**Hand-over after the visit: chuck guard for manual lathes**

The customer refurbishes manual lathes for repair shops and colleges. They need an interlocked, flip-up chuck guard that keeps hands and sleeves off the jaws and stops chips and coolant. It need not hold a thrown workpiece. We expect 400 a year, at a middle price.

**Cover**
- Chucks up to 305 mm across, reaching 180 mm from the headstock face; 25 mm free all round for open jaws.
- Top and front covered, at least down to spindle height, with the jaws in view.

**Lathe**
- Use the cover's two M12 bolt holes; no new holes. They lie 450 to 550 mm apart along the spindle. The one nearer the chuck is 35 mm from the headstock face and 42 mm further back than the other.
- Each hole has a flat seat 70 mm square. Ribs elsewhere stand up to 6 mm high.
- The spindle axis lies 160 mm below the seats and 210 to 300 mm in front of the forward bolt.

**Use**
- One hand lifts it, with 40 N at most. It stays wherever it is let go.
- Work comes in by hoist, so nothing may hang over the chuck when it is open.
- People lean on it: 100 N down at the front when shut, and a 50 N push when fully open.
- One fitter mounts it: 12 kg at most, complete.
- Cutting oil and soluble coolant daily. The customer replaces worn viewing parts with ordinary hand tools.

**Interlock**
- The spindle's supply must be cut before the guard has opened 15 degrees.
- Two separate contacts in a 24 V contactor circuit; many of these lathes have no safety relay.
- ISO 14119, and hard to cheat.

**Our side:** a general machine-safety shop with saws, mills, lathes, laser, press brake, welding, a plastics bench and powder coating. Outside suppliers cover castings, mouldings, profiles, springs, plating and catalogue hardware.

---

**What the lathe and the hand ask for**

The fixing holes, the spindle and the chuck length all vary, so the guard has to adjust in two directions without new holes. Three loads size it: its own weight, which must stay put at any angle; 100 N on the front when shut; and 50 N against the open stop. The shut load is the hard one, because the hand pushes far from the hinge and the stop sits close to it.

**A rail over the headstock**

A bracket drilled for each lathe is cheap to make, but bolts 450 to 550 mm apart would mean a family of brackets. I choose a T-slot rail parallel to the spindle, on which everything slides. Half a mounting bar (32 mm), the 550 mm bolt pitch and 230 mm from the near bolt to the outer end of the hinges make 812 mm. The rail is 889 mm long, in 40 x 80 aluminium profile laid flat.

Two bars of 63.5 x 12.7 mm flat aluminium carry it. Their slots give the M12 bolts 86 mm of travel; the 42 mm stagger uses part, and 44 mm is left to set the rail fore and aft. An 8 mm riser under each bar clears the 6 mm ribs. The bars' M8 heads are sunk, so that they do not use up that gap.

**Swinging up and past upright**

A hood on a vertical hinge would swing through the space where the carriage and tailstock work. A hinge along the rail lifts it out of the way. Ninety degrees is not enough: the lip would then hang 265 mm in front of the rail, while the back of a 305 mm chuck is at 136 mm. At 106 degrees the lip stands 110 mm in front, which leaves the hoist clear by 25 mm.

**Hood and window**

The hood is one strip of 3 mm steel, 203.2 mm wide: a flat top, three 108 mm facets and a lip, with four bends of 23.5 degrees. A hood wholly of 6.35 mm polycarbonate would be about a third as stiff as steel strips with the same window screwed in.

The weak section is beside the window, at the screw holes. A hand 193 mm further forward gives 19.3 N m there. Two strips of 18.8 x 3 mm resist with 56 mm³, so the hand alone causes about 343 MPa. The hood's own front adds about 20 MPa, but the window, screwed in behind, can take some 30% of the bending. S235 would still yield, at about 254 MPa; S355 holds only if the window takes at least some 3%, since the full 363 MPa is past its 355 MPa. Sheet of 4 mm would ease this, but would raise the weight's moment to about 14 N m, all that the hinges can hold.

The window is bent polycarbonate, held by ten M6 screws in 7.5 mm holes. The hinge plate under the hood has four rows of holes 50.8 mm apart, which give three hood positions over 101.6 mm. Together with the rail's own travel, these follow the spindle's 90 mm range.

**Staying where it is let go**

A gas spring helps the lift but pushes toward one end, so it does not hold at every angle. Two bought friction hinges of 7 N m each do. The moving parts weigh about 4.75 kg, with their centre about 250 mm from the axis when the hood is set closest in: 11.6 N m against 14 N m. The price is a heavier lift, since the hand works against both.

**Taking a leaning hand**

With the hood in its outermost position, the hand is 661 mm from the axis and the rest bumper 36.5 mm, so 100 N becomes 1.8 kN on the bumper. The rest is an 8 mm aluminium angle. At its screw slots, 1.81 kN x 29 mm over 27 mm of width gives 182 MPa, below the 240 MPa yield of 6061-T6. The hinges carry 14 of the hood's own 14.5 N m; without them it would be about 222 MPa. In 6.35 mm stock the same section would reach about 296 MPa. The bumper is hard polyurethane, to keep this load off the switch.

Open, the hood leans on a 5 mm steel arm. A 50 N push, 707 mm from the axis, puts 250 N on its two rubber bumpers, and about 205 MPa in the arm at the rail's top.

**The interlock**

A coded magnetic switch forgives misalignment, but normally needs a safety relay, which many of these lathes lack. I choose a tongue switch with two positively opened contacts, wired straight into the contactor circuit. Its sprung key hangs 87 mm from the axis and goes 17.5 mm in, so it is out by 11.6 degrees.

The key has 8 mm of overtravel. If the bumper is lost, the hinge plate lands on the rest angle at 3.7 degrees below level, with the key about 5.5 mm deeper and still free. Switch, shelf, key, key plate and hood are held by pin-Torx security screws. With ordinary screws in the shelf and hood, six in all, the switch could be taken down with its shelf, or the hood taken off while the key stayed in the switch. The hood's four nuts are tapered and grooved, so that no common spanner turns them, and a locking patch on their screws keeps them tight. The patch lies near the screw's end, so a screw that misses the 9.5 mm key plate, as two do in the middle position and all four in the outermost, must be 20 mm long instead of 30 mm; otherwise the nut runs past the patch and can shake loose. The key plate has its own two screws, so moving the hood does not disturb the key.

**Made in hundreds**

At 400 a year, no die or mould pays.
- **Hood, hinge plate and stop arm:** laser cut, bent and powder coated. The hood's narrow strips need a temporary tie across the opening while it is bent; this is then drilled out and ground flush.
- **Window:** a sawn strip, bent hot over a form, then drilled in a jig so that its holes meet the hood's.
- **Rail and rest angle:** sawn from stock sections; the angle is then slotted and drilled.
- **Bars, shelf and key plate:** milled from flat bar, with stock thicknesses kept.
- **Riser and shelf spacer:** sawn and drilled.
- **Bought:** hinges, handle, switch, key, bumpers, end caps, clips, slot nuts and fasteners.

**Building it up**

All 14 slot nuts go into the rail first, while its ends are open. Then come the mounting bars, rest angle, stop arm, hinges and hinge plate. The key is screwed to its plate, and the plate under the hinge plate. The hood is glazed and given its handle on the bench, then bolted on. Switch, shelf and spacer follow, then end caps and clips. The switch is wired with the hood raised, and lined up by the shelf's slots. On site, the risers go on the headstock and the guard is bolted down over them. The fitter brings the security bits, the socket for the hood's nuts and four 20 mm hood screws, and takes the tools away again.

**Check against the brief**

- **Chuck room, 25 mm:** met; at least 40 mm to the ends of the window screws.
- **Cover:** met; 210 mm from the headstock face, and 41 mm below the spindle axis. The jaws show through an opening 152.4 mm wide.
- **Bolts, ribs and spindle range:** met: 812 mm needed of the 889 mm rail, 8 mm risers over 6 mm ribs, and 101.6 mm of hood positions plus 44 mm in the bars for the spindle's 90 mm.
- **Clear for the hoist:** met, by 25 mm.
- **Lift, 40 N:** missed. 25.6 N m at 613 mm is 42 N along the swing, and 46 N pulled straight up. A small gas spring from the rail to the hinge plate must help the friction hinges and carry 6 N m of the shut hood's weight: 19.6 N m at 560 mm is 35 N straight up, for a little more mass.
- **Stays where let go:** to be tested in two positions, where the weight gives 11.6 and 13.1 N m; the second leaves only 6% for spread and wear in the hinges. Missed in the outermost, where 14.5 N m beats the hinges and the hood settles over about the last 20 degrees. Stronger hinges would cure this and make the lift worse. With the spring, 8.5 N m is left there for the hinges' 14 N m.
- **100 N, shut:** to be tested. The hood's strips would reach yield without the window's help, the hinge plate is stressed most close round the bumper, and the zinc hinge nearer the bumper is pulled with about 950 N. The plate's stress and the hinge's rated pull must be known before the trial; if the window's share proves unsure, the strips beside it must be wider.
- **50 N, open:** met at about 205 MPa in the arm and, even without the window's help, at most 265 MPa in the hood's strips, against 355 MPa. A 100 N shove square to the open hood could bend arm and hood.
- **Cut-off by 15 degrees:** met, 11.6 degrees.
- **Two contacts, 24 V:** met, by two positively opened contacts, each on its own pair of cores.
- **ISO 14119, hard to cheat:** missed. Security screws keep the switch on the rail and the key on the hood, but the guard does not lock, so the spindle may still be coasting when it opens. The run-down must be timed on each type of lathe; where a hand could reach the chuck still turning, a spindle brake or a guard lock is needed, with its wiring. A spare key would also fool the switch, and two plain M12 bolts free the whole guard with its key still in: the key slots must be shielded and the bolts given security heads.
- **12 kg:** met as drawn, 10.6 kg with bolts; the spring and any guard lock must stay within the other 1.4 kg.
- **Coolant and window:** the window comes off with hand tools. Polycarbonate crazes in time; its life is to be tested.
- **Middle price:** not costed; parts and shop hours must be priced for 400 a year before release.

One more limit: raising the rest by 1 mm draws the key out by about 2.4 mm, so only about 2 mm of its slots can be used.

Next to be done; the model that follows has none of it yet, and all three hold up its release:
1. Work out the spring's force and where its two ends sit, add it, and try lift and hold in all three hood positions.
2. Time the chuck's run-down, then settle on brake or lock; shield the key slots and give the M12 bolts security heads.
3. Try the shut hood, set outermost, with 100 N at its front.

design.py (build123d, millimetres) builds the pieces and their assembly, and ends with product, the parts list, where each made piece names the folder of its shop programs. Its other words: bodies: what moves as one, the first standing still; joins: how the copies of a body hold; joints: a tree, each at 0 in the pose drawn; after: joints that move first; holds_by: the pair that keeps a setting, or hand, or load; stops: copies that meet at the end of a range; followers: pushed along until they touch; cables: drawn only; order: each copy with the way it comes from, and how far; show: about six seconds of the product at work; stands: false if it is held, hung or bolted down; mounted: what a wall, door or bench holds; along: threaded on before the wire is fixed; hosted: borne by the machine named in part_of; part_of: the larger machine; yearly: how many are made in a year; spec: the ratings, loads, sizes and flows of such a product; harnesses: wires and cables with their ends, holds and runs, cut to length.

FILE: design.py
"""Interlocked flip-up lathe chuck guard."""
from math import cos, radians, sin, tan

from build123d import *


# Places count from the rail's upper front edge, in the middle of the hood.
SHEET, BEND_R, CORNER_R = 3, 6, 3  # 11 gauge low-carbon steel; the strips beside the window need grade S355
CLEAR = {4: 4.5, 5: 5.5, 6: 6.6, 8: 9, 12: 13.5}  # clearance holes, ISO 273

# Rail: aluminium profile on a 40 grid, slot I8
RAIL_L, RAIL_W, RAIL_H, RAIL_R, RAIL_END = 889, 80, 40, 4, 201
GRID = 40
SLOT_Y = (GRID / 2, RAIL_W - GRID / 2)
MOUTH, SLOT_LIP, SLOT_FLOOR, SLOT_W, SLOT_KNEE = 8.2, 4.5, 12.25, 20, 8  # inside of the slots
CORE_D, RAIL_WALL, CORNER_VOID = 6.8, 2.2, 5.6
CAP_T = 4
NUT_L = 22  # slot nut I8

# Hood: a flat top, three equal facets and a lip
WIDTH, HOOD_Y, HOOD_TOP = 203.2, -315, 286
FACET_L, LIP_L, BEND = 108, 41, 23.5
OPENING_W, OPENING_R, OPENING_FROM, OPENING_TO = 152.4, 6, 29.5, 71.5
SIDE_X, END_X = (WIDTH + OPENING_W) / 4, 59
WINDOW_ROWS = [(0, END_X, 16), (0, SIDE_X, 52), (1, SIDE_X, 63.5), (2, SIDE_X, 54), (2, END_X, 87)]  # facet, x, down the facet
PANE_T, PANE_R, PANE_MARGIN = 6.35, 12.7, 4
PANE_HOLE = 7.5  # room for the polycarbonate to grow
HANDLE_PITCH, HANDLE_AT, HANDLE_SEAT = 94, 21, 6

# Friction hinges
HINGE_X, HINGE_W, HINGE_PITCH, LEAF_T = 61, 50.8, 33, 4.5
KNUCKLE_D, KNUCKLE_END, HINGE_PIN = 12.7, 7, 6
AXIS_Y, AXIS_Z = SLOT_Y[0] - HINGE_PITCH / 2, 6.5
LEAF_Y = AXIS_Y - HINGE_PITCH / 2
HINGE_SCREW_X = [side * HINGE_X + half * HINGE_PITCH for side in (-1, 1) for half in (-0.5, 0.5)]
OPEN = 106  # the hood's weight has passed over the axis

# Hinge plate: four rows of holes give the hood three positions
PLATE_Y, PLATE_L, FLANGE, FLANGE_R, SPARE_X = -4, 292, 22, 10, 34.5
ROW_X, ROW_Y, ROW_PITCH, ROWS = 41.3, -58, 50.8, 4
DEPTH_HOLES = [(side * ROW_X, ROW_Y - row * ROW_PITCH) for row in range(ROWS) for side in (-1, 1)]
DEPTH_SCREWS = DEPTH_HOLES[:4]

# Stops
BUMPER_D, BUMPER_H, BUMPER_HOLE = 16, 5.5, 6.5
STOP_PITCH = NUT_L + 1  # between the two screws of each stop
REST_X, REST_W, REST_LEG, REST_BUMPER, REST_TRAVEL = -6.35, 38.1, 50, 33, 27
REST_T, REST_ROOT, REST_TOE = 8, 1, 4
REST_BUMPER_H = 3.5
REST_Z = -SHEET - REST_BUMPER_H
REST_SLOT = RAIL_H / 2 + REST_Z  # the screws stand at the slots' upper ends, which catch a rest that slips
ARM_W, ARM_RISE, ARM_LEAN, ARM_TIP, ARM_BUMPER, BUMPER_PITCH = 38.1, 28, 21, 22, 12.5, 19
ARM_T, ARM_R = 5, 10
ARM_FOOT_W, ARM_FOOT_H = 54, 34  # the foot is wider by more than its holes take
ARM_KNEE = ARM_LEAN + OPEN - 90  # the tip lies parallel to the open hood
ARM_L = ((RAIL_W - AXIS_Y) * sin(radians(OPEN)) + (ARM_RISE - AXIS_Z) * cos(radians(OPEN))
         + AXIS_Z - SHEET - BUMPER_H) / sin(radians(ARM_KNEE))

# Mounting on the headstock: 2 1/2 x 1/2 in flat bar
BAR_W, BAR_T, BAR_FRONT, BAR_SLOT = 63.5, 12.7, -127, (-108, -22)
BOLTS = [(-620, -78), (-144, -36)]  # where this lathe has its cover bolts
RISER_L, RISER_T = 44, 8
CBORE_D, CBORE_DEPTH = 15, 8.2  # for M8 cap screws

# Interlock
SHELF_X, SHELF_FRONT, SPACER_T = 5, -100, 22
SHELF_Z = -RAIL_H - SPACER_T
KEY_X, KEY_Y, KEY_PITCH = 25, -83.5, 40
KEY_SCREWS = [(KEY_X, KEY_Y + half * KEY_PITCH) for half in (-0.5, 0.5)]
SUNK_PITCH = 24  # the key plate's own two screws keep it in place in every depth position
SUNK_HEAD, SUNK_HOLE, SUNK_D = 8.96, 5, 9.2  # ISO 10642 M4, sunk under the hood
SUNK_SCREWS = [(KEY_X, KEY_Y + half * SUNK_PITCH) for half in (-0.5, 0.5)]
HOLDER_L, HOLDER_W, HOLDER_H, HOLDER_SEAT, PIVOT_DROP, PIVOT_D = 56, 13, 13, 4, 7, 3
KEY_L, KEY_W, KEY_T, PRONG = 32, 12, 2.5, 2.5
HEEL_L, HEEL_H = 11, 2.5  # from the pivot
KEY_TILT, KEY_HOME = 16, 3  # the key's lean toward the hinges: free, and home in the switch
KEY_SLOT, KEY_GAP, FUNNEL = 16, 4, 3  # the entries of the switch's head
KEY_DEPTH = 26  # the key goes 17.5 in, and has 8 of overtravel
KEY_PLATE, KEY_PLATE_T, KEY_TRAVEL = 101.6, 9.5, 14
KEY_PLATE_Y = ROW_Y - ROW_PITCH / 2
NOTCH_W, NOTCH_L, NOTCH_R = 50.8, 31, 6
SWITCH_Y = KEY_Y + round((KEY_L - PRONG / 2) * sin(radians(KEY_HOME)), 1) - (KEY_SLOT - KEY_W) / 2  # the key lies on the slot's rear wall
SWITCH_W, SWITCH_H, HEAD_H, BRIDGE_T = 25, 25, 28, 1
SWITCH_BACK, SWITCH_NECK, SWITCH_NOSE = -72, -18.5, 8  # along the switch, from its key slot
FIXING_X, FIXING_PITCH = -29, 18
SWITCH_HOLES = [(FIXING_X, half * FIXING_PITCH) for half in (-0.5, 0.5)]
COVER_END, COVER_H, COVER_SCREW_X, COVER_SCREW_D = -30, 5, -34, 5.5
TERMINAL_ROOM = 30
CABLE_D = 6.4
LEAD_Y, LEAD_Z = 8, -RAIL_H / 2  # in the rail's front slot
LEAD_WAY = [(-95, -81, -42), (-130, -66, -28), (-170, -30, LEAD_Z), (-210, LEAD_Y, LEAD_Z)]
CLIP_X = (-240, -600)
LEAD_END = (-685, -10, LEAD_Z)  # it goes on to the lathe's cabinet

# Washers: bore, outside, thickness
WASHER_5, WASHER_6, WASHER_12, WASHER_WIDE = (5.3, 9, 1), (7.1, 15.9, 1.6), (13, 24, 2.5), (13, 37, 3)
WASHER_PANE, WASHER_SHELF = (6.4, 18, 1.6), (8.4, 21, 4)

UP = (Align.CENTER, Align.CENTER, Align.MIN)
DOWN = (Align.CENTER, Align.CENTER, Align.MAX)
FLIP = Rot(180, 0, 0)

# Each facet's frame lies on the hood's outside at its upper bend: z outward, -y down the facet.
FACETS = [Rot(BEND, 0, 0)]
for _ in range(3):
    FACETS.append(FACETS[-1] * Pos(0, -FACET_L) * Rot(BEND, 0, 0))
WINDOW_SCREWS = [FACETS[facet] * Pos(side * x, -down) for facet, x, down in WINDOW_ROWS for side in (-1, 1)]
HANDLE_SCREWS = [FACETS[3] * Pos(half * HANDLE_PITCH, -HANDLE_AT) for half in (-0.5, 0.5)]

# The frame of the stop arm's tip lies on its front at the knee: z forward, y up the tip.
ARM_TIP_FRAME = Pos(0, 0, ARM_RISE) * Rot(90 + ARM_LEAN, 0, 0) * Pos(0, ARM_L) * Rot(-ARM_KNEE, 0, 0)
ARM_BUMPERS = [ARM_TIP_FRAME * Pos(half * BUMPER_PITCH, ARM_BUMPER) for half in (-0.5, 0.5)]
ARM_SCREWS = [Pos(half * STOP_PITCH, 0, -RAIL_H / 2) * Rot(-90, 0, 0) for half in (-0.5, 0.5)]


def side_view(frame, y=0, z=0):
    """A point of a frame, as seen along the rail."""
    point = (frame * Pos(0, y, z)).position
    return point.Y, point.Z


def bent_section(corners, radii, thickness):
    """The section of a bent strip that lies to the left of its corners."""
    with BuildSketch() as section:
        with BuildLine():
            FilletPolyline(corners, radius=radii)
            offset(amount=thickness, side=Side.LEFT)
        make_face()
    return section.sketch


# Made pieces

def make_hood():
    corners = [(HOOD_TOP, 0), *(side_view(facet) for facet in FACETS), side_view(FACETS[3], -LIP_L)]
    spans = [(OPENING_FROM, FACET_L + 2 * OPENING_R), (-2 * OPENING_R, FACET_L + 2 * OPENING_R), (-2 * OPENING_R, OPENING_TO)]
    with BuildPart() as hood:
        with BuildSketch(Plane.YZ):
            add(bent_section(corners, BEND_R + SHEET, SHEET))
        extrude(amount=WIDTH / 2, both=True)
        across = hood.edges().filter_by(GeomType.LINE).filter_by(lambda edge: abs(edge.length - SHEET) < 0.01)
        fillet(across, CORNER_R)
        for facet, (start, end) in zip(FACETS, spans):
            with BuildSketch(facet * Pos(0, -(start + end) / 2)):
                RectangleRounded(OPENING_W, end - start, OPENING_R)
            extrude(amount=2 * SHEET, both=True, mode=Mode.SUBTRACT)
        with Locations(*WINDOW_SCREWS, *HANDLE_SCREWS, *[(x, y - HOOD_Y) for x, y in DEPTH_SCREWS]):
            Hole(CLEAR[6] / 2, 2 * SHEET)
    return hood.part


def make_window():
    mitre = SHEET * tan(radians(BEND / 2))
    corners = [side_view(FACETS[0], -PANE_MARGIN, -SHEET), side_view(FACETS[1], -mitre, -SHEET),
               side_view(FACETS[2], -mitre, -SHEET), side_view(FACETS[2], PANE_MARGIN - FACET_L, -SHEET)]
    with BuildPart() as window:
        with BuildSketch(Plane.YZ):
            add(bent_section(corners, PANE_R + PANE_T, PANE_T))
        extrude(amount=WIDTH / 2, both=True)
        with Locations(*WINDOW_SCREWS):
            Hole(PANE_HOLE / 2, 2 * PANE_T)
    return window.part


def make_hinge_plate():
    with BuildPart() as plate:
        with BuildSketch(Plane.XZ):
            add(bent_section([(WIDTH / 2, 0), (-WIDTH / 2, 0), (-WIDTH / 2, -FLANGE)], BEND_R + SHEET, SHEET))
        extrude(amount=PLATE_L, dir=(0, -1, 0))
        fillet(plate.edges().filter_by(Axis.Z).group_by(Axis.X)[-1], CORNER_R)
        fillet(plate.edges().filter_by(Axis.X).group_by(Axis.Z)[0], FLANGE_R)
        with Locations(*[(x, y - PLATE_Y) for x, y in DEPTH_HOLES]):
            Hole(CLEAR[6] / 2)
        with Locations(*[(x, LEAF_Y - PLATE_Y) for x in (*HINGE_SCREW_X, -SPARE_X, SPARE_X)]):
            Hole(CLEAR[5] / 2)
        with Locations(*[(x, y - PLATE_Y) for x, y in SUNK_SCREWS]):
            CounterSinkHole(SUNK_HOLE / 2, SUNK_D / 2, counter_sink_angle=90)
    return plate.part


def make_stop_arm():
    corners = [side_view(ARM_TIP_FRAME, ARM_TIP), side_view(ARM_TIP_FRAME), (0, ARM_RISE), (0, -RAIL_H)]
    with BuildPart() as arm:
        with BuildSketch(Plane.YZ):
            add(bent_section(corners, [ARM_R + ARM_T, ARM_R], ARM_T))
        extrude(amount=ARM_W / 2, both=True)
        with Locations((0, 0, -RAIL_H)):
            Box(ARM_FOOT_W, ARM_T, ARM_FOOT_H, align=(Align.CENTER, Align.MIN, Align.MIN))
        across = arm.edges().filter_by(GeomType.LINE).filter_by(lambda edge: abs(edge.length - ARM_T) < 0.01)
        fillet(across, CORNER_R)
        with Locations(*ARM_BUMPERS):
            Hole(BUMPER_HOLE / 2, 2 * ARM_T)
        with Locations(*ARM_SCREWS):
            Hole(CLEAR[5] / 2, 2 * ARM_T)
    return arm.part


def make_rail():
    floor = SLOT_W / 2 - (SLOT_FLOOR - SLOT_KNEE)
    slot = [(MOUTH / 2, 0), (MOUTH / 2, SLOT_LIP), (SLOT_W / 2, SLOT_LIP), (SLOT_W / 2, SLOT_KNEE), (floor, SLOT_FLOOR)]
    neck = (GRID - SLOT_W) / 2 - RAIL_WALL
    with BuildPart() as rail:
        with BuildSketch(Plane.YZ) as section:
            RectangleRounded(RAIL_W, RAIL_H, RAIL_R)
            mouths = [Pos(-GRID / 2, -RAIL_H / 2), Pos(GRID / 2, -RAIL_H / 2), Pos(RAIL_W / 2, 0) * Rot(0, 0, 90)]
            with PolarLocations(0, 2), Locations(*mouths):
                Polygon(*slot, *[(-x, y) for x, y in reversed(slot)], align=None, mode=Mode.SUBTRACT)
            fillet(section.vertices(Select.LAST), 0.6)
            with BuildSketch(mode=Mode.SUBTRACT) as void:
                Rectangle(2 * SLOT_FLOOR, 2 * (floor + SLOT_FLOOR - neck))
                chamfer(void.vertices(), SLOT_FLOOR - neck)
                RectangleRounded(2 * neck, RAIL_H - 2 * RAIL_WALL, 1.5)
            inset = 2 * RAIL_WALL + CORNER_VOID
            with GridLocations(RAIL_W - inset, RAIL_H - inset, 2, 2):
                RectangleRounded(CORNER_VOID, CORNER_VOID, 1.5, mode=Mode.SUBTRACT)
            with GridLocations(GRID, 0, 2, 1):
                Circle(CORE_D / 2, mode=Mode.SUBTRACT)
        extrude(amount=RAIL_L)
    return rail.part


def make_rest_angle():
    with BuildPart() as angle:
        with BuildSketch(Plane.YZ) as section:
            Rectangle(REST_LEG, REST_T, align=Align.MAX)
            Rectangle(REST_T, REST_LEG, align=Align.MAX)
            for corner, radius in (((-REST_T, -REST_T), REST_ROOT), ((-REST_LEG, -REST_T), REST_TOE), ((-REST_T, -REST_LEG), REST_TOE)):
                fillet(section.vertices().sort_by_distance(corner)[0], radius)
        extrude(amount=REST_W / 2, both=True)
        with BuildSketch(Plane.XZ):
            with Locations((0, -REST_SLOT - REST_TRAVEL / 2)), GridLocations(STOP_PITCH, 0, 2, 1):
                SlotCenterToCenter(REST_TRAVEL, CLEAR[5], rotation=90)
        extrude(amount=REST_T, mode=Mode.SUBTRACT)
        with Locations((0, -REST_BUMPER)):
            Hole(BUMPER_HOLE / 2)
    return angle.part


def make_mounting_bar():
    with BuildPart() as bar:
        with BuildSketch() as outline:
            with Locations((0, BAR_FRONT)):
                Rectangle(BAR_W, RAIL_W - BAR_FRONT, align=(Align.CENTER, Align.MIN))
            fillet(outline.vertices().group_by(Axis.Y)[0], CORNER_R)
            SlotCenterPoint((0, sum(BAR_SLOT) / 2), (0, BAR_SLOT[1]), CLEAR[12], mode=Mode.SUBTRACT)
        extrude(amount=-BAR_T)
        with Locations(*[Pos(0, y, -BAR_T) * FLIP for y in SLOT_Y]):
            CounterBoreHole(CLEAR[8] / 2, CBORE_D / 2, CBORE_DEPTH)
    return bar.part


def make_riser():
    with BuildPart() as riser:
        Box(BAR_W, RISER_L, RISER_T, align=DOWN)
        Hole(CLEAR[12] / 2)
    return riser.part


def make_switch_shelf():
    with BuildPart() as shelf:
        with BuildSketch():
            with Locations((0, SHELF_FRONT)):
                Rectangle(BAR_W, RAIL_W - SHELF_FRONT, align=(Align.CENTER, Align.MIN))
            with Locations(*[(0, y) for y in SLOT_Y]):  # these slots line the switch up with the key
                SlotCenterToCenter(KEY_TRAVEL, CLEAR[8], rotation=90, mode=Mode.SUBTRACT)
        extrude(amount=-BAR_T)
        with Locations((KEY_X - SHELF_X, SWITCH_Y)), Locations(*SWITCH_HOLES):
            Hole(4 / 2)  # M4
    return shelf.part


def make_shelf_spacer():
    with BuildPart() as spacer:
        Box(BAR_W, RAIL_W, SPACER_T, align=DOWN)
        with GridLocations(0, GRID, 1, 2):
            Hole(CLEAR[8] / 2)
    return spacer.part


def make_key_plate():
    with BuildPart() as plate:
        with BuildSketch() as outline:
            Rectangle(KEY_PLATE, KEY_PLATE)
            with Locations((REST_X, KEY_PLATE / 2)):  # the notch clears the rest angle
                Rectangle(NOTCH_W, 2 * NOTCH_L, mode=Mode.SUBTRACT)
            fillet(outline.vertices(Select.LAST), NOTCH_R)
            with GridLocations(2 * ROW_X, ROW_PITCH, 2, 2):
                SlotCenterToCenter(KEY_TRAVEL, CLEAR[6], rotation=90, mode=Mode.SUBTRACT)
        extrude(amount=KEY_PLATE_T)
        with Locations((0, -KEY_PLATE_Y)), Locations(*KEY_SCREWS, *SUNK_SCREWS):
            Hole(4 / 2)  # M4
    return plate.part


# Bought units

def make_hinge_base():
    """The fixed leaf, about the hinge's axis, with the pin and both outer knuckles."""
    radius, reach = KNUCKLE_D / 2, HINGE_W / 2
    with BuildPart() as base:
        with BuildSketch(Plane.YZ.offset(reach - KNUCKLE_END), Plane.YZ.offset(-reach)):
            Circle(radius)
            Polygon((0, -AXIS_Z), (reach - 4, -AXIS_Z), (reach - 4, LEAF_T - AXIS_Z), (2.5, 5.8), (0, 0), align=None)
        extrude(amount=KNUCKLE_END)
        with BuildSketch(Plane.XY.offset(-AXIS_Z)) as leaf:
            with Locations((0, reach)):
                Rectangle(HINGE_W, reach - radius - 1, align=(Align.CENTER, Align.MAX))
            fillet(leaf.vertices().group_by(Axis.Y)[-1], CORNER_R)
        extrude(amount=LEAF_T)
        Cylinder(HINGE_PIN / 2, HINGE_W, rotation=(0, 90, 0))
        with Locations((0, HINGE_PITCH / 2)), GridLocations(HINGE_PITCH, 0, 2, 1):
            Hole(CLEAR[5] / 2)
            Hole(5, AXIS_Z - LEAF_T)
    return base.part


def make_hinge_leaf():
    """The moving leaf; its wide knuckle holds the friction clips."""
    radius, reach = KNUCKLE_D / 2, HINGE_W / 2
    with BuildPart() as leaf:
        with BuildSketch(Plane.YZ):
            Circle(radius)
            Polygon((0, -AXIS_Z), (0, 0), (-4.5, 4.4), (-11, LEAF_T - AXIS_Z), (-11, -AXIS_Z), align=None)
            Circle(HINGE_PIN / 2 + 0.03, mode=Mode.SUBTRACT)
        extrude(amount=reach - KNUCKLE_END - 0.2, both=True)
        with BuildSketch(Plane.XY.offset(-AXIS_Z)) as flap:
            with Locations((0, -reach)):
                Rectangle(HINGE_W, reach - radius - 1, align=(Align.CENTER, Align.MIN))
            fillet(flap.vertices().group_by(Axis.Y)[0], CORNER_R)
        extrude(amount=LEAF_T)
        with Locations((0, -HINGE_PITCH / 2)), GridLocations(HINGE_PITCH, 0, 2, 1):
            Hole(CLEAR[5] / 2)
    return leaf.part


def make_handle():
    with BuildPart() as handle:
        with BuildSketch(Plane.XZ) as bridge:
            Polygon((55, 0), (54, 12), (40, 37), (-40, 37), (-54, 12), (-55, 0), align=None)
            Polygon((39, 0), (34, 30.5), (-34, 30.5), (-39, 0), align=None, mode=Mode.SUBTRACT)
            fillet(bridge.vertices().group_by(Axis.Y)[1], 30)
            fillet(bridge.vertices().filter_by(lambda corner: corner.Y > 30), 5)
        extrude(amount=10.5, both=True)
        sides = handle.faces().filter_by(Plane.XZ).edges()
        fillet(sides.filter_by(lambda edge: edge.center().Z > 0.1), 1.5)
        with GridLocations(HANDLE_PITCH, 0, 2, 1):
            Hole(CLEAR[6] / 2)
            with Locations((0, 0, HANDLE_SEAT)):
                Cylinder(5.5, 40, align=UP, mode=Mode.SUBTRACT)
    return handle.part


def make_end_cap():
    with BuildPart() as cap:
        with BuildSketch(Plane.YZ):
            RectangleRounded(RAIL_W, RAIL_H, RAIL_R)
        extrude(amount=CAP_T)
        fillet(cap.edges().group_by(Axis.X)[-1], 1.5)
        with BuildSketch(Plane.YZ), GridLocations(GRID, 0, 2, 1):
            Circle(CORE_D / 2 - 0.3)  # pegs
        extrude(amount=-12)
        chamfer(cap.edges().group_by(Axis.X)[0], 0.8)
        with BuildSketch(Plane.YZ), GridLocations(GRID, 0, 2, 1), PolarLocations(0, 2, angular_range=180):
            SlotOverall(CORE_D + 0.1, 0.8)  # crush ribs, 0.5 over the core as sold and drawn as crushed
        extrude(amount=-9)
    return cap.part


def make_bumper(height, grip, barb):
    stem = BUMPER_HOLE / 2
    with BuildPart() as bumper:
        with BuildSketch(Plane.XZ):
            with BuildLine():
                RadiusArc((0, height), (BUMPER_D / 2, 0), (BUMPER_D ** 2 / 4 + height ** 2) / (2 * height))
                Polyline((BUMPER_D / 2, 0), (stem, 0), (stem, -grip), (stem + barb, -grip),  # barbed stem
                         (stem - 0.8, -grip - 4), (0, -grip - 4), (0, height))
            make_face()
        revolve()
    return bumper.part


def make_rest_bumper():
    """It is too hard to squeeze through its hole, so its stem is slit into four fingers."""
    with BuildPart() as bumper:
        add(make_bumper(REST_BUMPER_H, REST_T, 0.4))
        with Locations((0, 0, -2)), PolarLocations(0, 2, angular_range=180):
            Box(BUMPER_D, 1.2, 2 * REST_T, align=DOWN, mode=Mode.SUBTRACT)
    return bumper.part


def make_switch():
    """The switch's body, standing on z = 0, about the upper key slot of its head."""
    with BuildPart() as switch:
        with Locations((SWITCH_BACK, 0)):
            Box(SWITCH_NECK - SWITCH_BACK, SWITCH_W, SWITCH_H, align=(Align.MIN, Align.CENTER, Align.MIN))
        fillet(switch.edges().filter_by(Axis.Z).group_by(Axis.X)[0], 2)
        with BuildSketch(Plane.XY.offset(SWITCH_H)) as cover:
            with Locations((COVER_END, 0)):
                Rectangle(36, SWITCH_W - 1, align=(Align.MAX, Align.CENTER))
            chamfer(cover.vertices().group_by(Axis.X)[-1], 9)
            fillet(cover.vertices(), 2)
        extrude(amount=COVER_H)
        fillet(switch.edges().group_by(Axis.Z)[-1], 1)
        with Locations(*SWITCH_HOLES):
            Hole(4.3 / 2)
        with Locations((COVER_SCREW_X, 0, SWITCH_H + COVER_H)):
            Hole(COVER_SCREW_D / 2, 2)
        with Locations(Pos(SWITCH_BACK, 0, SWITCH_H / 2) * Rot(0, -90, 0)):
            Hole(16 / 2, TERMINAL_ROOM)  # M16 x 1.5 entry
    return switch.part


def make_cover_screw():
    with BuildPart() as screw:
        Cylinder(COVER_SCREW_D / 2, 2, align=DOWN)
        with PolarLocations(0, 2, angular_range=180):
            Box(3.4, 0.8, 1.2, align=DOWN, mode=Mode.SUBTRACT)
    return screw.part


def make_switch_bridge():
    """The steel plate that spreads the load of both fixing screws over the plastic body."""
    with BuildPart() as bridge:
        with BuildSketch():
            with Locations((FIXING_X + 1, 0)):
                RectangleRounded(10, SWITCH_W, 4)
            with Locations((COVER_END + 1, 0)):
                Trapezoid(SWITCH_W - 1, 9, 45, rotation=-90, align=(Align.CENTER, Align.MAX), mode=Mode.SUBTRACT)
            with Locations(*SWITCH_HOLES):
                Circle(4.3 / 2, mode=Mode.SUBTRACT)
        extrude(amount=BRIDGE_T)
    return bridge.part


def make_key_guide():
    """The rear wall of the head's upper slot, on which the sprung key slides."""
    with BuildPart() as guide, Locations((0, KEY_SLOT / 2, HEAD_H - KEY_DEPTH)):
        Box(KEY_GAP, 1, KEY_DEPTH - FUNNEL, align=(Align.CENTER, Align.MIN, Align.MIN))
    return guide.part


def make_switch_head():
    seam = SWITCH_NOSE - 3
    with BuildPart() as head:
        with BuildSketch(Plane.XZ) as side:
            Polygon((SWITCH_NECK, 0), (SWITCH_NOSE, 0), (SWITCH_NOSE, HEAD_H), (-SWITCH_NOSE, HEAD_H),
                    (-SWITCH_NOSE, SWITCH_H), (SWITCH_NECK, SWITCH_H), align=None)
            fillet(side.vertices().group_by(Axis.Y)[-1], 1.5)
        extrude(amount=SWITCH_W / 2, both=True)
        with BuildSketch(Plane.XZ.offset(SWITCH_W / 2), Plane.XZ.offset(-SWITCH_W / 2)):  # the seam of its cap
            Polygon((seam, 0), (seam, SWITCH_H), (-SWITCH_NOSE, SWITCH_H), (-SWITCH_NOSE, SWITCH_H - 0.5),
                    (seam - 0.5, SWITCH_H - 0.5), (seam - 0.5, 0), align=None)
        extrude(amount=0.5, both=True, mode=Mode.SUBTRACT)
        nose = Pos(SWITCH_NOSE, 0, 0) * Rot(0, 90, 0)
        with BuildSketch(Pos(0, 0, 7.5) * nose):  # the raised rim of the front entry
            RectangleRounded(14, SWITCH_W - 1, 1.5)
        extrude(amount=1)
        for entry, depth in ((Pos(0, 0, HEAD_H), KEY_DEPTH), (Pos(1, 0, 7.5) * nose, 5)):  # two key entries, each with a funnel
            with BuildSketch(entry):
                Rectangle(9, 20)
            with BuildSketch(entry * Pos(0, 0, -FUNNEL)):
                Rectangle(KEY_GAP, KEY_SLOT)
            loft(mode=Mode.SUBTRACT)
            with Locations(entry):
                Box(KEY_GAP, KEY_SLOT, depth, align=DOWN, mode=Mode.SUBTRACT)
        add(make_key_guide(), mode=Mode.SUBTRACT)
        with Locations(Pos(0, 0, SWITCH_H - 2) * nose), GridLocations(0, 18, 1, 2):  # screw heads
            Cone(2.6, 1.8, 1.6, align=UP)
            Cylinder(0.9, 1.6, align=UP, mode=Mode.SUBTRACT)
    return head.part


def make_key_holder():
    heel = HEEL_L * sin(radians(KEY_TILT)) + HEEL_H * cos(radians(KEY_TILT))  # the pocket's floor stops the key's heels
    with BuildPart() as holder:
        with BuildSketch():
            Rectangle(HOLDER_W, HOLDER_L - HOLDER_W)
            with GridLocations(0, HOLDER_L - HOLDER_W, 1, 2):
                RegularPolygon(HOLDER_W / 2, 10)
        extrude(amount=-HOLDER_H)
        chamfer(holder.edges().group_by(Axis.Z)[0], 1)
        with BuildSketch(Plane.YZ):  # sloping ends
            Polygon((15, -HOLDER_H), (29, -HOLDER_H), (29, -HOLDER_SEAT - 1), align=None)
            mirror(about=Plane.YZ)
        extrude(amount=HOLDER_W, both=True, mode=Mode.SUBTRACT)
        with Locations((0, 0, heel - PIVOT_DROP)):
            Box(KEY_T + 0.4, 27, HOLDER_H, align=DOWN, mode=Mode.SUBTRACT)
        with Locations(Pos(0, 0, -PIVOT_DROP) * Rot(0, 90, 0)):
            Hole(PIVOT_D / 2)
        with Locations(Pos(0, 0, -HOLDER_H) * FLIP), GridLocations(0, KEY_PITCH, 1, 2):
            CounterBoreHole(CLEAR[4] / 2, 4.75, HOLDER_H - HOLDER_SEAT)
    return holder.part


def make_key_pin():
    with BuildPart() as pin:
        with BuildSketch(Plane.YZ):
            Circle(PIVOT_D / 2)
            Circle(PIVOT_D / 4, mode=Mode.SUBTRACT)
        extrude(amount=HOLDER_W / 2, both=True)
    return pin.part


def make_key():
    """The coded tongue, about its pivot: two heels, and two prongs with the bar between them that turns the switch's cam."""
    hanging = (Align.CENTER, Align.MAX)
    with BuildPart() as key:
        with BuildSketch(Plane.YZ):
            with Locations((0, HEEL_H)):
                Rectangle(2 * HEEL_L, 6.5, align=hanging)
            Rectangle(KEY_W, 13, align=hanging)
            with Locations((0, -KEY_L / 2)), GridLocations(KEY_W - PRONG, 0, 2, 1):
                SlotOverall(KEY_L, PRONG, rotation=90)
            with Locations((0, 6 - KEY_L)):
                Rectangle(KEY_W, 3)
            Circle(PIVOT_D / 2 + 0.03, mode=Mode.SUBTRACT)
        extrude(amount=KEY_T / 2, both=True)
    return key.part


def make_gland():
    with BuildPart() as gland:
        with BuildSketch(Plane.XZ):
            Polygon((0, -8), (8, -8), (8, 0), (7.6, 0), (7.6, 19), (10.4, 19), (9.6, 22.5), (7.6, 25), (0, 25), align=None)
        revolve()
        with BuildSketch():
            RegularPolygon(19 / 2, 6, major_radius=False)
        extrude(amount=3.5)
        with BuildSketch(Plane.XY.offset(5.5)):
            RegularPolygon(21.3 / 2, 12)
        extrude(amount=13.5)
        Hole(CABLE_D / 2)
    return gland.part


def make_cable_clip():
    """It snaps in between the slot's floor and lips; the lead is then pressed into its jaws from the front."""
    side, throat = MOUTH / 2 - 0.1, 0.35 * CABLE_D
    half = [(throat, LEAD_Y), (throat, SLOT_LIP + 1), (CABLE_D / 2, SLOT_LIP), (side + 1.1, SLOT_LIP),
            (side, LEAD_Y - 1), (side, SLOT_FLOOR - 2.5), (side - 2.5, SLOT_FLOOR)]
    with BuildPart() as clip:
        with BuildSketch(Plane.XZ):
            Polygon(*half, *[(-x, y) for x, y in reversed(half)], align=None)
            with Locations((0, LEAD_Y)):
                Circle(CABLE_D / 2, mode=Mode.SUBTRACT)
        extrude(amount=6, both=True)
    return clip.part


# Standard parts

def make_slot_nut(d):
    """Slot nut I8; its shoulders bear under the lips at z = 0."""
    with BuildPart() as nut:
        with BuildSketch(Plane.YZ):
            Polygon((-6.9, 0), (-6.9, -2.5), (-4.5, -6.3), (4.5, -6.3), (6.9, -2.5), (6.9, 0), align=None)
            Rectangle(MOUTH - 0.4, 2)
        extrude(amount=NUT_L / 2, both=True)
        Hole(d / 2)
    return nut.part


def pin_torx(head=7.6):
    """The socket of a security screw, M4 unless a wider head is given: six lobes round a pin."""
    size = head / 7.6
    with BuildSketch() as socket:
        Circle(1.95 * size)
        with PolarLocations(2.1 * size, 6):
            Circle(0.7 * size, mode=Mode.SUBTRACT)
        Circle(0.65 * size, mode=Mode.SUBTRACT)
    return socket.sketch


def make_button_screw(d, length, security=False):
    head, height, socket = {4: (7.6, 2.2, 2.5), 5: (9.5, 2.75, 3), 6: (10.5, 3.3, 4), 8: (14, 4.4, 5)}[d]
    with BuildPart() as screw:
        with BuildSketch(Plane.XZ):
            with BuildLine():
                rim, crown = (head / 2, 0.15 * height), (0.6 * socket, height)
                Polyline(crown, (0, height), (0, -length), (d / 2, -length), (d / 2, 0), (head / 2, 0), rim)
                RadiusArc(crown, rim, 0.6 * head)
            make_face()
        revolve()
        with BuildSketch(Plane.XY.offset(height)):
            if security:
                add(pin_torx(head))
            else:
                RegularPolygon(socket / 2, 6, major_radius=False)
        extrude(amount=-0.6 * height, mode=Mode.SUBTRACT)
    return screw.part


def make_sunk_screw(d, length, head):
    with BuildPart() as screw:
        Cone(d / 2, head / 2, (head - d) / 2, align=DOWN)
        Cylinder(d / 2, length, align=DOWN)
        extrude(pin_torx(), amount=-1.5, mode=Mode.SUBTRACT)
    return screw.part


def make_cap_screw(d, length):
    head, socket = {5: (8.5, 4), 6: (10, 5), 8: (13, 6)}[d]
    with BuildPart() as screw:
        Cylinder(head / 2, d, align=UP)
        chamfer(screw.edges().sort_by(Axis.Z)[-1], d / 12)
        Cylinder(d / 2, length, align=DOWN)
        with BuildSketch(Plane.XY.offset(d)):
            RegularPolygon(socket / 2, 6, major_radius=False)
        extrude(amount=-0.55 * d, mode=Mode.SUBTRACT)
    return screw.part


def make_headstock_bolt():
    with BuildPart() as bolt:
        with BuildSketch():
            RegularPolygon(18 / 2, 6, major_radius=False)
        extrude(amount=7.5)
        Cylinder(12 / 2, 50, align=DOWN)
    return bolt.part


def make_locknut(d):
    flats, body, height = {5: (8, 4.7, 6.2), 6: (10, 5.2, 7)}[d]
    with BuildPart() as nut:
        with BuildSketch():
            RegularPolygon(flats / 2, 6, major_radius=False)
        extrude(amount=body)
        with Locations((0, 0, body)):
            Cone(0.47 * flats, 0.4 * flats, height - body, align=UP)
        Hole(d / 2)
    return nut.part


def make_security_nut():
    """A tapered M6 nut; only its own socket grips the three grooves."""
    with BuildPart() as nut:
        Cone(6.75, 5.5, 8, align=UP)
        with PolarLocations(6.5, 3):
            Cylinder(1.8, 20, mode=Mode.SUBTRACT)
        Hole(6 / 2)
    return nut.part


def make_washer(bore, outside, thickness):
    with BuildPart() as washer:
        Cylinder(outside / 2, thickness, align=UP)
        Hole(bore / 2)
    return washer.part


# Places in the product; the hood's lip ends at z = 0.
RAIL_TOP = -SHEET - side_view(FACETS[3], -LIP_L)[1]


def at(x, y, z):
    return Pos(x, y, RAIL_TOP + z)


HOOD = at(0, HOOD_Y, SHEET)
ARM = at(0, RAIL_W, 0)
SWITCH = at(KEY_X, SWITCH_Y, SHELF_Z)
ENTRY = SWITCH * Pos(SWITCH_BACK, 0, SWITCH_H / 2)
KEY_Z = -SHEET - KEY_PLATE_T
PIVOT = at(KEY_X, KEY_Y, KEY_Z - PIVOT_DROP)

if __name__ == "__main__":
    # Screw places on the parts' faces, z outward
    hinge_seats = [at(x, SLOT_Y[0], 0) for x in HINGE_SCREW_X]
    rest_seats = [at(REST_X + half * STOP_PITCH, 0, -RAIL_H / 2) * Rot(90, 0, 0) for half in (-0.5, 0.5)]
    arm_seats = [ARM * place for place in ARM_SCREWS]
    bar_seats = [at(x, y, -RAIL_H) * FLIP for x, _ in BOLTS for y in SLOT_Y]
    shelf_seats = [at(SHELF_X, y, -RAIL_H) * FLIP for y in SLOT_Y]
    bolt_seats = [at(x, y, -RAIL_H) for x, y in BOLTS]
    pane_seats = [HOOD * place * Pos(0, 0, -SHEET - PANE_T) * FLIP for place in WINDOW_SCREWS]
    depth_seats = [at(x, y, KEY_Z) * FLIP for x, y in DEPTH_SCREWS]
    on_washer = Pos(0, 0, WASHER_6[2])
    washer, locknut, hinge_screw = make_washer(*WASHER_6), make_locknut(6), make_button_screw(5, 16)

    assembly = Compound(children=[
        at(RAIL_END - RAIL_L, RAIL_W / 2, -RAIL_H / 2) * make_rail(),  # Rail-1
        at(RAIL_END, RAIL_W / 2, -RAIL_H / 2) * make_end_cap(),  # End cap-1
        at(RAIL_END - RAIL_L, RAIL_W / 2, -RAIL_H / 2) * Rot(0, 0, 180) * make_end_cap(),  # End cap-2
        *[seat * Pos(0, 0, -SLOT_LIP) * make_slot_nut(5) for seat in hinge_seats + rest_seats + arm_seats],  # Slot nut M5
        *[seat * Pos(0, 0, -SLOT_LIP) * make_slot_nut(8) for seat in bar_seats + shelf_seats],  # Slot nut M8
        *[at(x, 0, -RAIL_H) * make_mounting_bar() for x, _ in BOLTS],  # Mounting bar
        *[seat * Pos(0, 0, BAR_T - CBORE_DEPTH) * make_cap_screw(8, 16) for seat in bar_seats],  # Bar screw
        *[seat * Pos(0, 0, -BAR_T) * make_riser() for seat in bolt_seats],  # Riser
        *[seat * make_washer(*WASHER_WIDE) for seat in bolt_seats],  # Wide washer
        *[seat * Pos(0, 0, WASHER_WIDE[2]) * make_washer(*WASHER_12) for seat in bolt_seats],  # Bolt washer
        *[seat * Pos(0, 0, WASHER_WIDE[2] + WASHER_12[2]) * make_headstock_bolt() for seat in bolt_seats],  # Headstock bolt
        at(REST_X, 0, REST_Z) * make_rest_angle(),  # Rest angle-1
        at(REST_X, -REST_BUMPER, REST_Z) * make_rest_bumper(),  # Rest bumper-1
        *[seat * Pos(0, 0, REST_T) * make_washer(*WASHER_5) for seat in rest_seats],  # Rest washer
        *[seat * Pos(0, 0, REST_T + WASHER_5[2]) * make_cap_screw(5, 20) for seat in rest_seats],  # Rest screw
        ARM * make_stop_arm(),  # Stop arm-1
        *[ARM * place * make_bumper(BUMPER_H, ARM_T, 0.8) for place in ARM_BUMPERS],  # Arm bumper
        *[seat * Pos(0, 0, ARM_T) * hinge_screw for seat in arm_seats],  # Arm screw
        *[at(x, AXIS_Y, AXIS_Z) * make_hinge_base() for x in (-HINGE_X, HINGE_X)],  # Hinge base
        *[at(x, AXIS_Y, AXIS_Z) * make_hinge_leaf() for x in (-HINGE_X, HINGE_X)],  # Hinge leaf
        *[seat * Pos(0, 0, LEAF_T) * hinge_screw for seat in hinge_seats],  # Base screw
        *[at(x, LEAF_Y, LEAF_T) * hinge_screw for x in HINGE_SCREW_X],  # Leaf screw
        *[at(x, LEAF_Y, -SHEET) * FLIP * make_locknut(5) for x in HINGE_SCREW_X],  # Leaf nut
        at(0, PLATE_Y, 0) * make_hinge_plate(),  # Hinge plate-1
        HOOD * make_hood(),  # Hood-1
        HOOD * make_window(),  # Window-1
        *[HOOD * place * washer for place in WINDOW_SCREWS],  # Outer washer
        *[HOOD * place * on_washer * make_button_screw(6, 22) for place in WINDOW_SCREWS],  # Window screw
        *[seat * make_washer(*WASHER_PANE) for seat in pane_seats],  # Inner washer
        *[seat * Pos(0, 0, WASHER_PANE[2]) * locknut for seat in pane_seats],  # Window nut
        HOOD * FACETS[3] * Pos(0, -HANDLE_AT) * make_handle(),  # Handle-1
        *[HOOD * place * Pos(0, 0, HANDLE_SEAT) * make_cap_screw(6, 20) for place in HANDLE_SCREWS],  # Handle screw
        *[HOOD * place * Pos(0, 0, -SHEET) * FLIP * locknut for place in HANDLE_SCREWS],  # Handle nut
        at(0, KEY_PLATE_Y, KEY_Z) * make_key_plate(),  # Key plate-1
        *[at(x, y, (SUNK_HEAD - SUNK_D) / 2) * make_sunk_screw(4, 10, SUNK_HEAD) for x, y in SUNK_SCREWS],  # Key plate screw
        *[at(x, y, SHEET) * make_button_screw(6, 30, security=True) for x, y in DEPTH_SCREWS],  # Depth screw
        *[seat * washer for seat in depth_seats],  # Depth washer
        *[seat * on_washer * make_security_nut() for seat in depth_seats],  # Depth nut
        at(KEY_X, KEY_Y, KEY_Z) * make_key_holder(),  # Key holder-1
        PIVOT * make_key_pin(),  # Key pin-1
        PIVOT * Rot(KEY_HOME, 0, 0) * make_key(),  # Key-1
        *[at(x, y, KEY_Z - HOLDER_SEAT) * FLIP * make_button_screw(4, 12, security=True) for x, y in KEY_SCREWS],  # Key screw
        at(SHELF_X, RAIL_W / 2, -RAIL_H) * make_shelf_spacer(),  # Shelf spacer-1
        at(SHELF_X, 0, SHELF_Z) * make_switch_shelf(),  # Switch shelf-1
        *[seat * Pos(0, 0, SPACER_T + BAR_T) * make_washer(*WASHER_SHELF) for seat in shelf_seats],  # Shelf washer
        *[seat * Pos(0, 0, SPACER_T + BAR_T + WASHER_SHELF[2]) * make_button_screw(8, 50, security=True) for seat in shelf_seats],  # Shelf screw
        SWITCH * make_switch(),  # Switch-1
        SWITCH * make_switch_head(),  # Switch head-1
        SWITCH * make_key_guide(),  # Key guide-1
        SWITCH * Pos(COVER_SCREW_X, 0, SWITCH_H + COVER_H) * make_cover_screw(),  # Cover screw-1
        SWITCH * Pos(0, 0, SWITCH_H) * make_switch_bridge(),  # Switch bridge-1
        *[SWITCH * Pos(x, y, SWITCH_H + BRIDGE_T) * make_button_screw(4, 35, security=True) for x, y in SWITCH_HOLES],  # Switch screw
        ENTRY * Rot(0, -90, 0) * make_gland(),  # Gland-1
        *[at(x, 0, LEAD_Z) * Rot(-90, 0, 90) * make_cable_clip() for x in CLIP_X],  # Cable clip
    ])


def copies(name, count):
    return [f"{name}-{number + 1}" for number in range(count)]


def point(place):
    return list(place.position)


def outward(frame, sense=1):
    return list(Plane(frame).z_dir * sense)


def put(names, way, travel=40):
    return {"put": names, "from": way, "travel": travel}


def thread(d, pitch, start, end):
    return {"male": False, "d": d, "pitch": pitch, "from": start, "to": end}


def window_steps(facet):
    """Washers, screws and nuts of one facet."""
    numbers = [2 * row + side for row, (on, _, _) in enumerate(WINDOW_ROWS) if on == facet for side in (1, 2)]
    return [put([f"{name}-{number}" for number in numbers], outward(FACETS[facet], sense), 30)
            for name, sense in (("Outer washer", 1), ("Window screw", 1), ("Inner washer", -1), ("Window nut", -1))]


ABOVE, BELOW, FRONT, BEHIND, LEFT, RIGHT = [0, 0, 1], [0, 0, -1], [0, -1, 0], [0, 1, 0], [-1, 0, 0], [1, 0, 0]
ORANGE = {"material": "structural steel S355", "finish": "#f4500a paint"}  # the paint is a powder coat
ALUMINIUM = {"material": "aluminium 6061-T6", "finish": "aluminium"}
HINGE = {"bought": "constant torque friction hinge 50.8 x 50.8, 7 N m", "material": "zinc", "finish": "black paint"}
TONGUE_SWITCH = {"bought": "tongue interlock safety switch, 2 NC positive opening, 3 A 230 V, IP67, 8 mm overtravel"}
TONGUE_KEY = {"bought": "sprung pivoting tongue key for hinged guards, 40 mm fixing"}  # its spring lies inside the holder
RUBBER = {"material": "rubber NBR", "finish": "black rubber"}
NYLON = {"material": "PA6-GF30", "finish": "black plastic"}
STAINLESS = {"material": "stainless steel 304", "finish": "stainless steel"}
PLATED = {"material": "mild steel S235", "finish": "zinc steel"}
WASHER = {"bought": "flat washer 1/4 in SAE", **STAINLESS}
SCREW_M5 = {"bought": "ISO7380 M5x16 with locking patch", **STAINLESS}

product = {
    "name": "Interlocked lathe chuck guard",
    "yearly": 400,
    "pieces": {
        "Hood": {"folder": "hood", **ORANGE},
        "Hinge plate": {"folder": "hinge_plate", **ORANGE},
        "Stop arm": {"folder": "stop_arm", **ORANGE},
        "Window": {"folder": "window", "material": "PC", "finish": "clear"},
        "Rail": {"folder": "rail", "material": "aluminium 6063-T6", "finish": "anodised aluminium"},
        "Rest angle": {"folder": "rest_angle", **ALUMINIUM},
        "Mounting bar": {"folder": "mounting_bar", **ALUMINIUM},
        "Riser": {"folder": "riser", **ALUMINIUM},
        "Switch shelf": {"folder": "switch_shelf", **ALUMINIUM},
        "Shelf spacer": {"folder": "shelf_spacer", **ALUMINIUM},
        "Key plate": {"folder": "key_plate", **ALUMINIUM},
        "Hinge base": HINGE,
        "Hinge leaf": HINGE,
        "Handle": {"bought": "nylon bridge handle, 94 mm centres", **NYLON},
        "End cap": {"bought": "end cap for 40 x 80 profile", **NYLON},
        # The rest bumper is hard, so that it, and not the switch, takes the closed hood's load.
        "Rest bumper": {"bought": "push-in split-stem bumper 16 for an 8 mm panel, 60 Shore D", "material": "TPU", "finish": "black plastic"},
        "Arm bumper": {"bought": "push-in stem bumper 16 for a 5 mm panel", **RUBBER},
        "Switch": {**TONGUE_SWITCH, "material": "PBT-GF30 V0", "finish": "#d01820 plastic",
                   "threads": [thread(16, 1.5, [SWITCH_BACK, 0, SWITCH_H / 2], [SWITCH_BACK + 11, 0, SWITCH_H / 2])]},
        "Switch head": {**TONGUE_SWITCH, **STAINLESS},
        "Key guide": {**TONGUE_SWITCH, **STAINLESS},
        "Cover screw": {**TONGUE_SWITCH, **STAINLESS},
        "Switch bridge": {**TONGUE_SWITCH, **STAINLESS},
        "Key holder": {**TONGUE_KEY, **NYLON},
        "Key pin": {**TONGUE_KEY, **STAINLESS},
        "Key": {**TONGUE_KEY, **STAINLESS},
        "Gland": {"bought": "GLAND M16", "finish": "black plastic"},
        "Cable clip": {"bought": "push-in cable clip for slot 8", "material": "PA6", "finish": "light grey plastic"},
        "Slot nut M5": {"bought": "slot nut I8 M5", **PLATED, "threads": [thread(5, 0.8, [0, 0, 1], [0, 0, -6.3])]},
        "Slot nut M8": {"bought": "slot nut I8 M8", **PLATED, "threads": [thread(8, 1.25, [0, 0, 1], [0, 0, -6.3])]},
        "Headstock bolt": {"bought": "ISO4017 M12x50", "hosted": True},  # the installer supplies it, in the lathe's thread and length
        "Wide washer": {"bought": "wide washer ISO 7093 M12", **PLATED},
        "Bolt washer": {"bought": "ISO7089 M12"},
        "Bar screw": {"bought": "ISO4762 M8x16 with locking patch", "finish": "zinc steel"},
        "Shelf screw": {"bought": "ISO7380 M8x50 pin-Torx security screw with locking patch", **STAINLESS},
        "Shelf washer": {"bought": "thick washer DIN 7349 M8", **PLATED},
        "Rest screw": {"bought": "ISO4762 M5x20 with locking patch", "finish": "zinc steel"},
        "Rest washer": {"bought": "small washer ISO 7092 M5", **PLATED},
        "Arm screw": SCREW_M5,
        "Base screw": SCREW_M5,
        "Leaf screw": SCREW_M5,
        "Leaf nut": {"bought": "ISO7040 M5"},
        "Window screw": {"bought": "ISO7380 M6x22", **STAINLESS},
        "Outer washer": WASHER,
        "Inner washer": {"bought": "wide washer ISO 7093 M6", **STAINLESS},
        "Window nut": {"bought": "ISO7040 M6"},  # only snug: 2 N m puts 8 MPa on the polycarbonate
        "Handle screw": {"bought": "ISO4762 M6x20", "finish": "zinc steel"},
        "Handle nut": {"bought": "ISO7040 M6"},
        "Depth screw": {"bought": "ISO7380 M6x30 pin-Torx security screw with locking patch", **STAINLESS},  # M6x20 where it misses the key plate, to keep the patch in the nut
        "Depth washer": WASHER,
        "Depth nut": {"bought": "tapered tri-groove security nut M6", **PLATED, "threads": [thread(6, 1, [0, 0, 0], [0, 0, 8])]},
        "Key plate screw": {"bought": "ISO10642 M4x10 pin-Torx security screw with locking patch", **STAINLESS},
        "Key screw": {"bought": "ISO7380 M4x12 pin-Torx security screw with locking patch", **STAINLESS},
        "Switch screw": {"bought": "ISO7380 M4x35 pin-Torx security screw with locking patch", **STAINLESS},
    },
    "bodies": {
        "frame": ["Rail-1"],
        "hood": ["Hood-1", "Hinge plate-1", "Window-1", "Handle-1", "Key plate-1", "Key holder-1", "Key pin-1",
                 *copies("Hinge leaf", 2), *copies("Leaf screw", 4), *copies("Leaf nut", 4), *copies("Key screw", 2),
                 *copies("Window screw", 10), *copies("Outer washer", 10), *copies("Inner washer", 10), *copies("Window nut", 10),
                 *copies("Depth screw", 4), *copies("Depth washer", 4), *copies("Depth nut", 4),
                 *copies("Handle screw", 2), *copies("Handle nut", 2), *copies("Key plate screw", 2)],
        "key": ["Key-1"],
    },
    "joins": [["End cap-1", "Rail-1", "press"], ["End cap-2", "Rail-1", "press"], ["Rest bumper-1", "Rest angle-1", "snap"],
              ["Arm bumper-1", "Stop arm-1", "snap"], ["Arm bumper-2", "Stop arm-1", "snap"],
              ["Cable clip-1", "Rail-1", "snap"], ["Cable clip-2", "Rail-1", "snap"]],
    # The hinges' 14 N m hold the hood at every angle against its weight's 11.6 N m; it is pulled down onto its rest.
    # In the outermost depth position its weight gives 14.5 N m, and it settles by itself over the last 20 degrees.
    # With the interlock fitted, the rest is raised 2 mm at most: each millimetre draws the key out by 2.3.
    "joints": [{"name": "lift", "type": "hinge", "on": "frame", "moves": "hood", "at": point(at(0, AXIS_Y, AXIS_Z)), "axis": LEFT,
                "range": [0, OPEN], "holds_by": ["Hinge leaf-1", "Hinge base-1"]},
               {"name": "tongue", "type": "hinge", "on": "hood", "moves": "key", "at": point(PIVOT), "axis": RIGHT,
                "range": [-KEY_TILT - KEY_HOME, KEY_TILT - KEY_HOME]}],
    "followers": [{"joint": "tongue", "between": ["Key-1", "Key guide-1"], "toward": 1}],  # the slot rights the key against its spring
    "stops": [{"joint": "lift", "at": 0, "between": ["Hinge plate-1", "Rest bumper-1"]},
              {"joint": "lift", "at": OPEN, "between": ["Hood-1", "Arm bumper-1"]}],
    "harnesses": [{
        "name": "Interlock lead",  # both contacts go to the lathe's 24 V control circuit, whose fuse protects them
        "ends": {"switch": {"on": "Switch-1", "by": "ferrule", "at": point(ENTRY * Pos(TERMINAL_ROOM, 0)), "out": LEFT, "row": BEHIND, "pitch": 3},
                 "lathe": {"by": "open", "at": point(at(*LEAD_END)), "out": RIGHT}},
        "after": "Cable clip-2",  # it is wired with the hood raised and the switch's cover off, and clipped in last
        "holds": {"gland": {"by": "Gland-1", "at": point(ENTRY * Pos(-15, 0)), "along": LEFT},
                  **{f"clip{number}": {"by": f"Cable clip-{number}", "at": point(at(x, LEAD_Y, LEAD_Z)), "along": LEFT}
                     for number, x in enumerate(CLIP_X, 1)}},
        "runs": [["switch", 40, "gland"],
                 ["gland", 225, *[point(at(*place)) for place in LEAD_WAY], "clip1"],
                 {"via": ["clip1", CLIP_X[0] - CLIP_X[1], "clip2"], "in": "Rail-1"},
                 ["clip2", 90, "lathe"]],
        "cables": [{"kind": "4x0.75 oil-resistant control cable", "d": CABLE_D, "from": "switch", "to": "lathe",
                    "cores": [["GUARD1_IN", "11", "1", "brown", 0.5], ["GUARD1_OUT", "12", "2", "blue", 0.5],
                              ["GUARD2_IN", "21", "3", "black", 0.5], ["GUARD2_OUT", "22", "4", "white", 0.5]]}]}],
    "order": [
        {"put": ["Rail-1"]},
        put(copies("Slot nut M5", 8) + copies("Slot nut M8", 6), RIGHT, RAIL_L),
        put(copies("Mounting bar", 2), BELOW), put(copies("Bar screw", 4), BELOW),
        put(["Rest angle-1"], FRONT), put(copies("Rest washer", 2), FRONT, 60), put(copies("Rest screw", 2), FRONT, 70),
        put(["Rest bumper-1"], ABOVE),
        put(["Stop arm-1"], BEHIND, 60), put(copies("Arm screw", 2), BEHIND),
        put(copies("Arm bumper", 2), outward(ARM_TIP_FRAME)),
        put(["Hinge base-1", "Hinge leaf-1"], ABOVE), put(["Hinge base-2", "Hinge leaf-2"], ABOVE), put(copies("Base screw", 4), ABOVE),
        put(["Hinge plate-1"], FRONT, 60), put(copies("Leaf screw", 4), ABOVE), put(copies("Leaf nut", 4), BELOW),
        {"group": "actuator", "steps": [
            {"put": ["Key plate-1"]}, put(["Key holder-1", "Key pin-1", "Key-1"], BELOW), put(copies("Key screw", 2), BELOW)]},
        put(["@actuator"], BELOW, 60), put(copies("Key plate screw", 2), ABOVE),
        {"group": "glazed hood", "steps": [
            {"put": ["Hood-1"]}, put(["Window-1"], outward(FACETS[1], -1), 60), *window_steps(1), *window_steps(0), *window_steps(2),
            put(["Handle-1"], outward(FACETS[3])), put(copies("Handle screw", 2), outward(FACETS[3]), 60),
            put(copies("Handle nut", 2), outward(FACETS[3], -1))]},
        put(["@glazed hood"], ABOVE), put(copies("Depth screw", 4), ABOVE),
        put(copies("Depth washer", 4), BELOW), put(copies("Depth nut", 4), BELOW),
        {"group": "interlock", "steps": [
            {"put": ["Switch shelf-1"]}, put(["Switch-1", "Switch head-1", "Key guide-1", "Cover screw-1", "Switch bridge-1"], ABOVE),
            put(copies("Switch screw", 2), ABOVE), put(["Gland-1"], LEFT), put(["Shelf spacer-1"], ABOVE)]},
        put(["@interlock"], BELOW, 60), put(copies("Shelf washer", 2), BELOW), put(copies("Shelf screw", 2), BELOW, 60),
        put(["End cap-1"], RIGHT), put(["End cap-2"], LEFT), put(copies("Cable clip", 2), FRONT),
        # On site the risers lie on the headstock, and the guard is lowered onto them
        put(copies("Riser", 2), BELOW), put(copies("Wide washer", 2), ABOVE), put(copies("Bolt washer", 2), ABOVE),
        put(copies("Headstock bolt", 2), ABOVE, 60),
    ],
    "show": [{"move": {"lift": OPEN}, "seconds": 2.5}, {"move": {"lift": 12}, "seconds": 2.2}, {"move": {"lift": 0}, "seconds": 1.3}],
    "stands": False,
    "mounted": copies("Riser", 2) + copies("Headstock bolt", 2),
    "part_of": "metal lathe",
    "spec": {"mates": [["Rail-1", "slot I8"], ["Slot nut M8-1", "slot nut I8"]],
             "size": [RAIL_L + 2 * CAP_T, None, None], "volts": 24,
             "loads": [{"on": "Handle-1", "newtons": 100, "way": BELOW}],  # a hand that leans on the shut hood
             "grams": 10600},
}
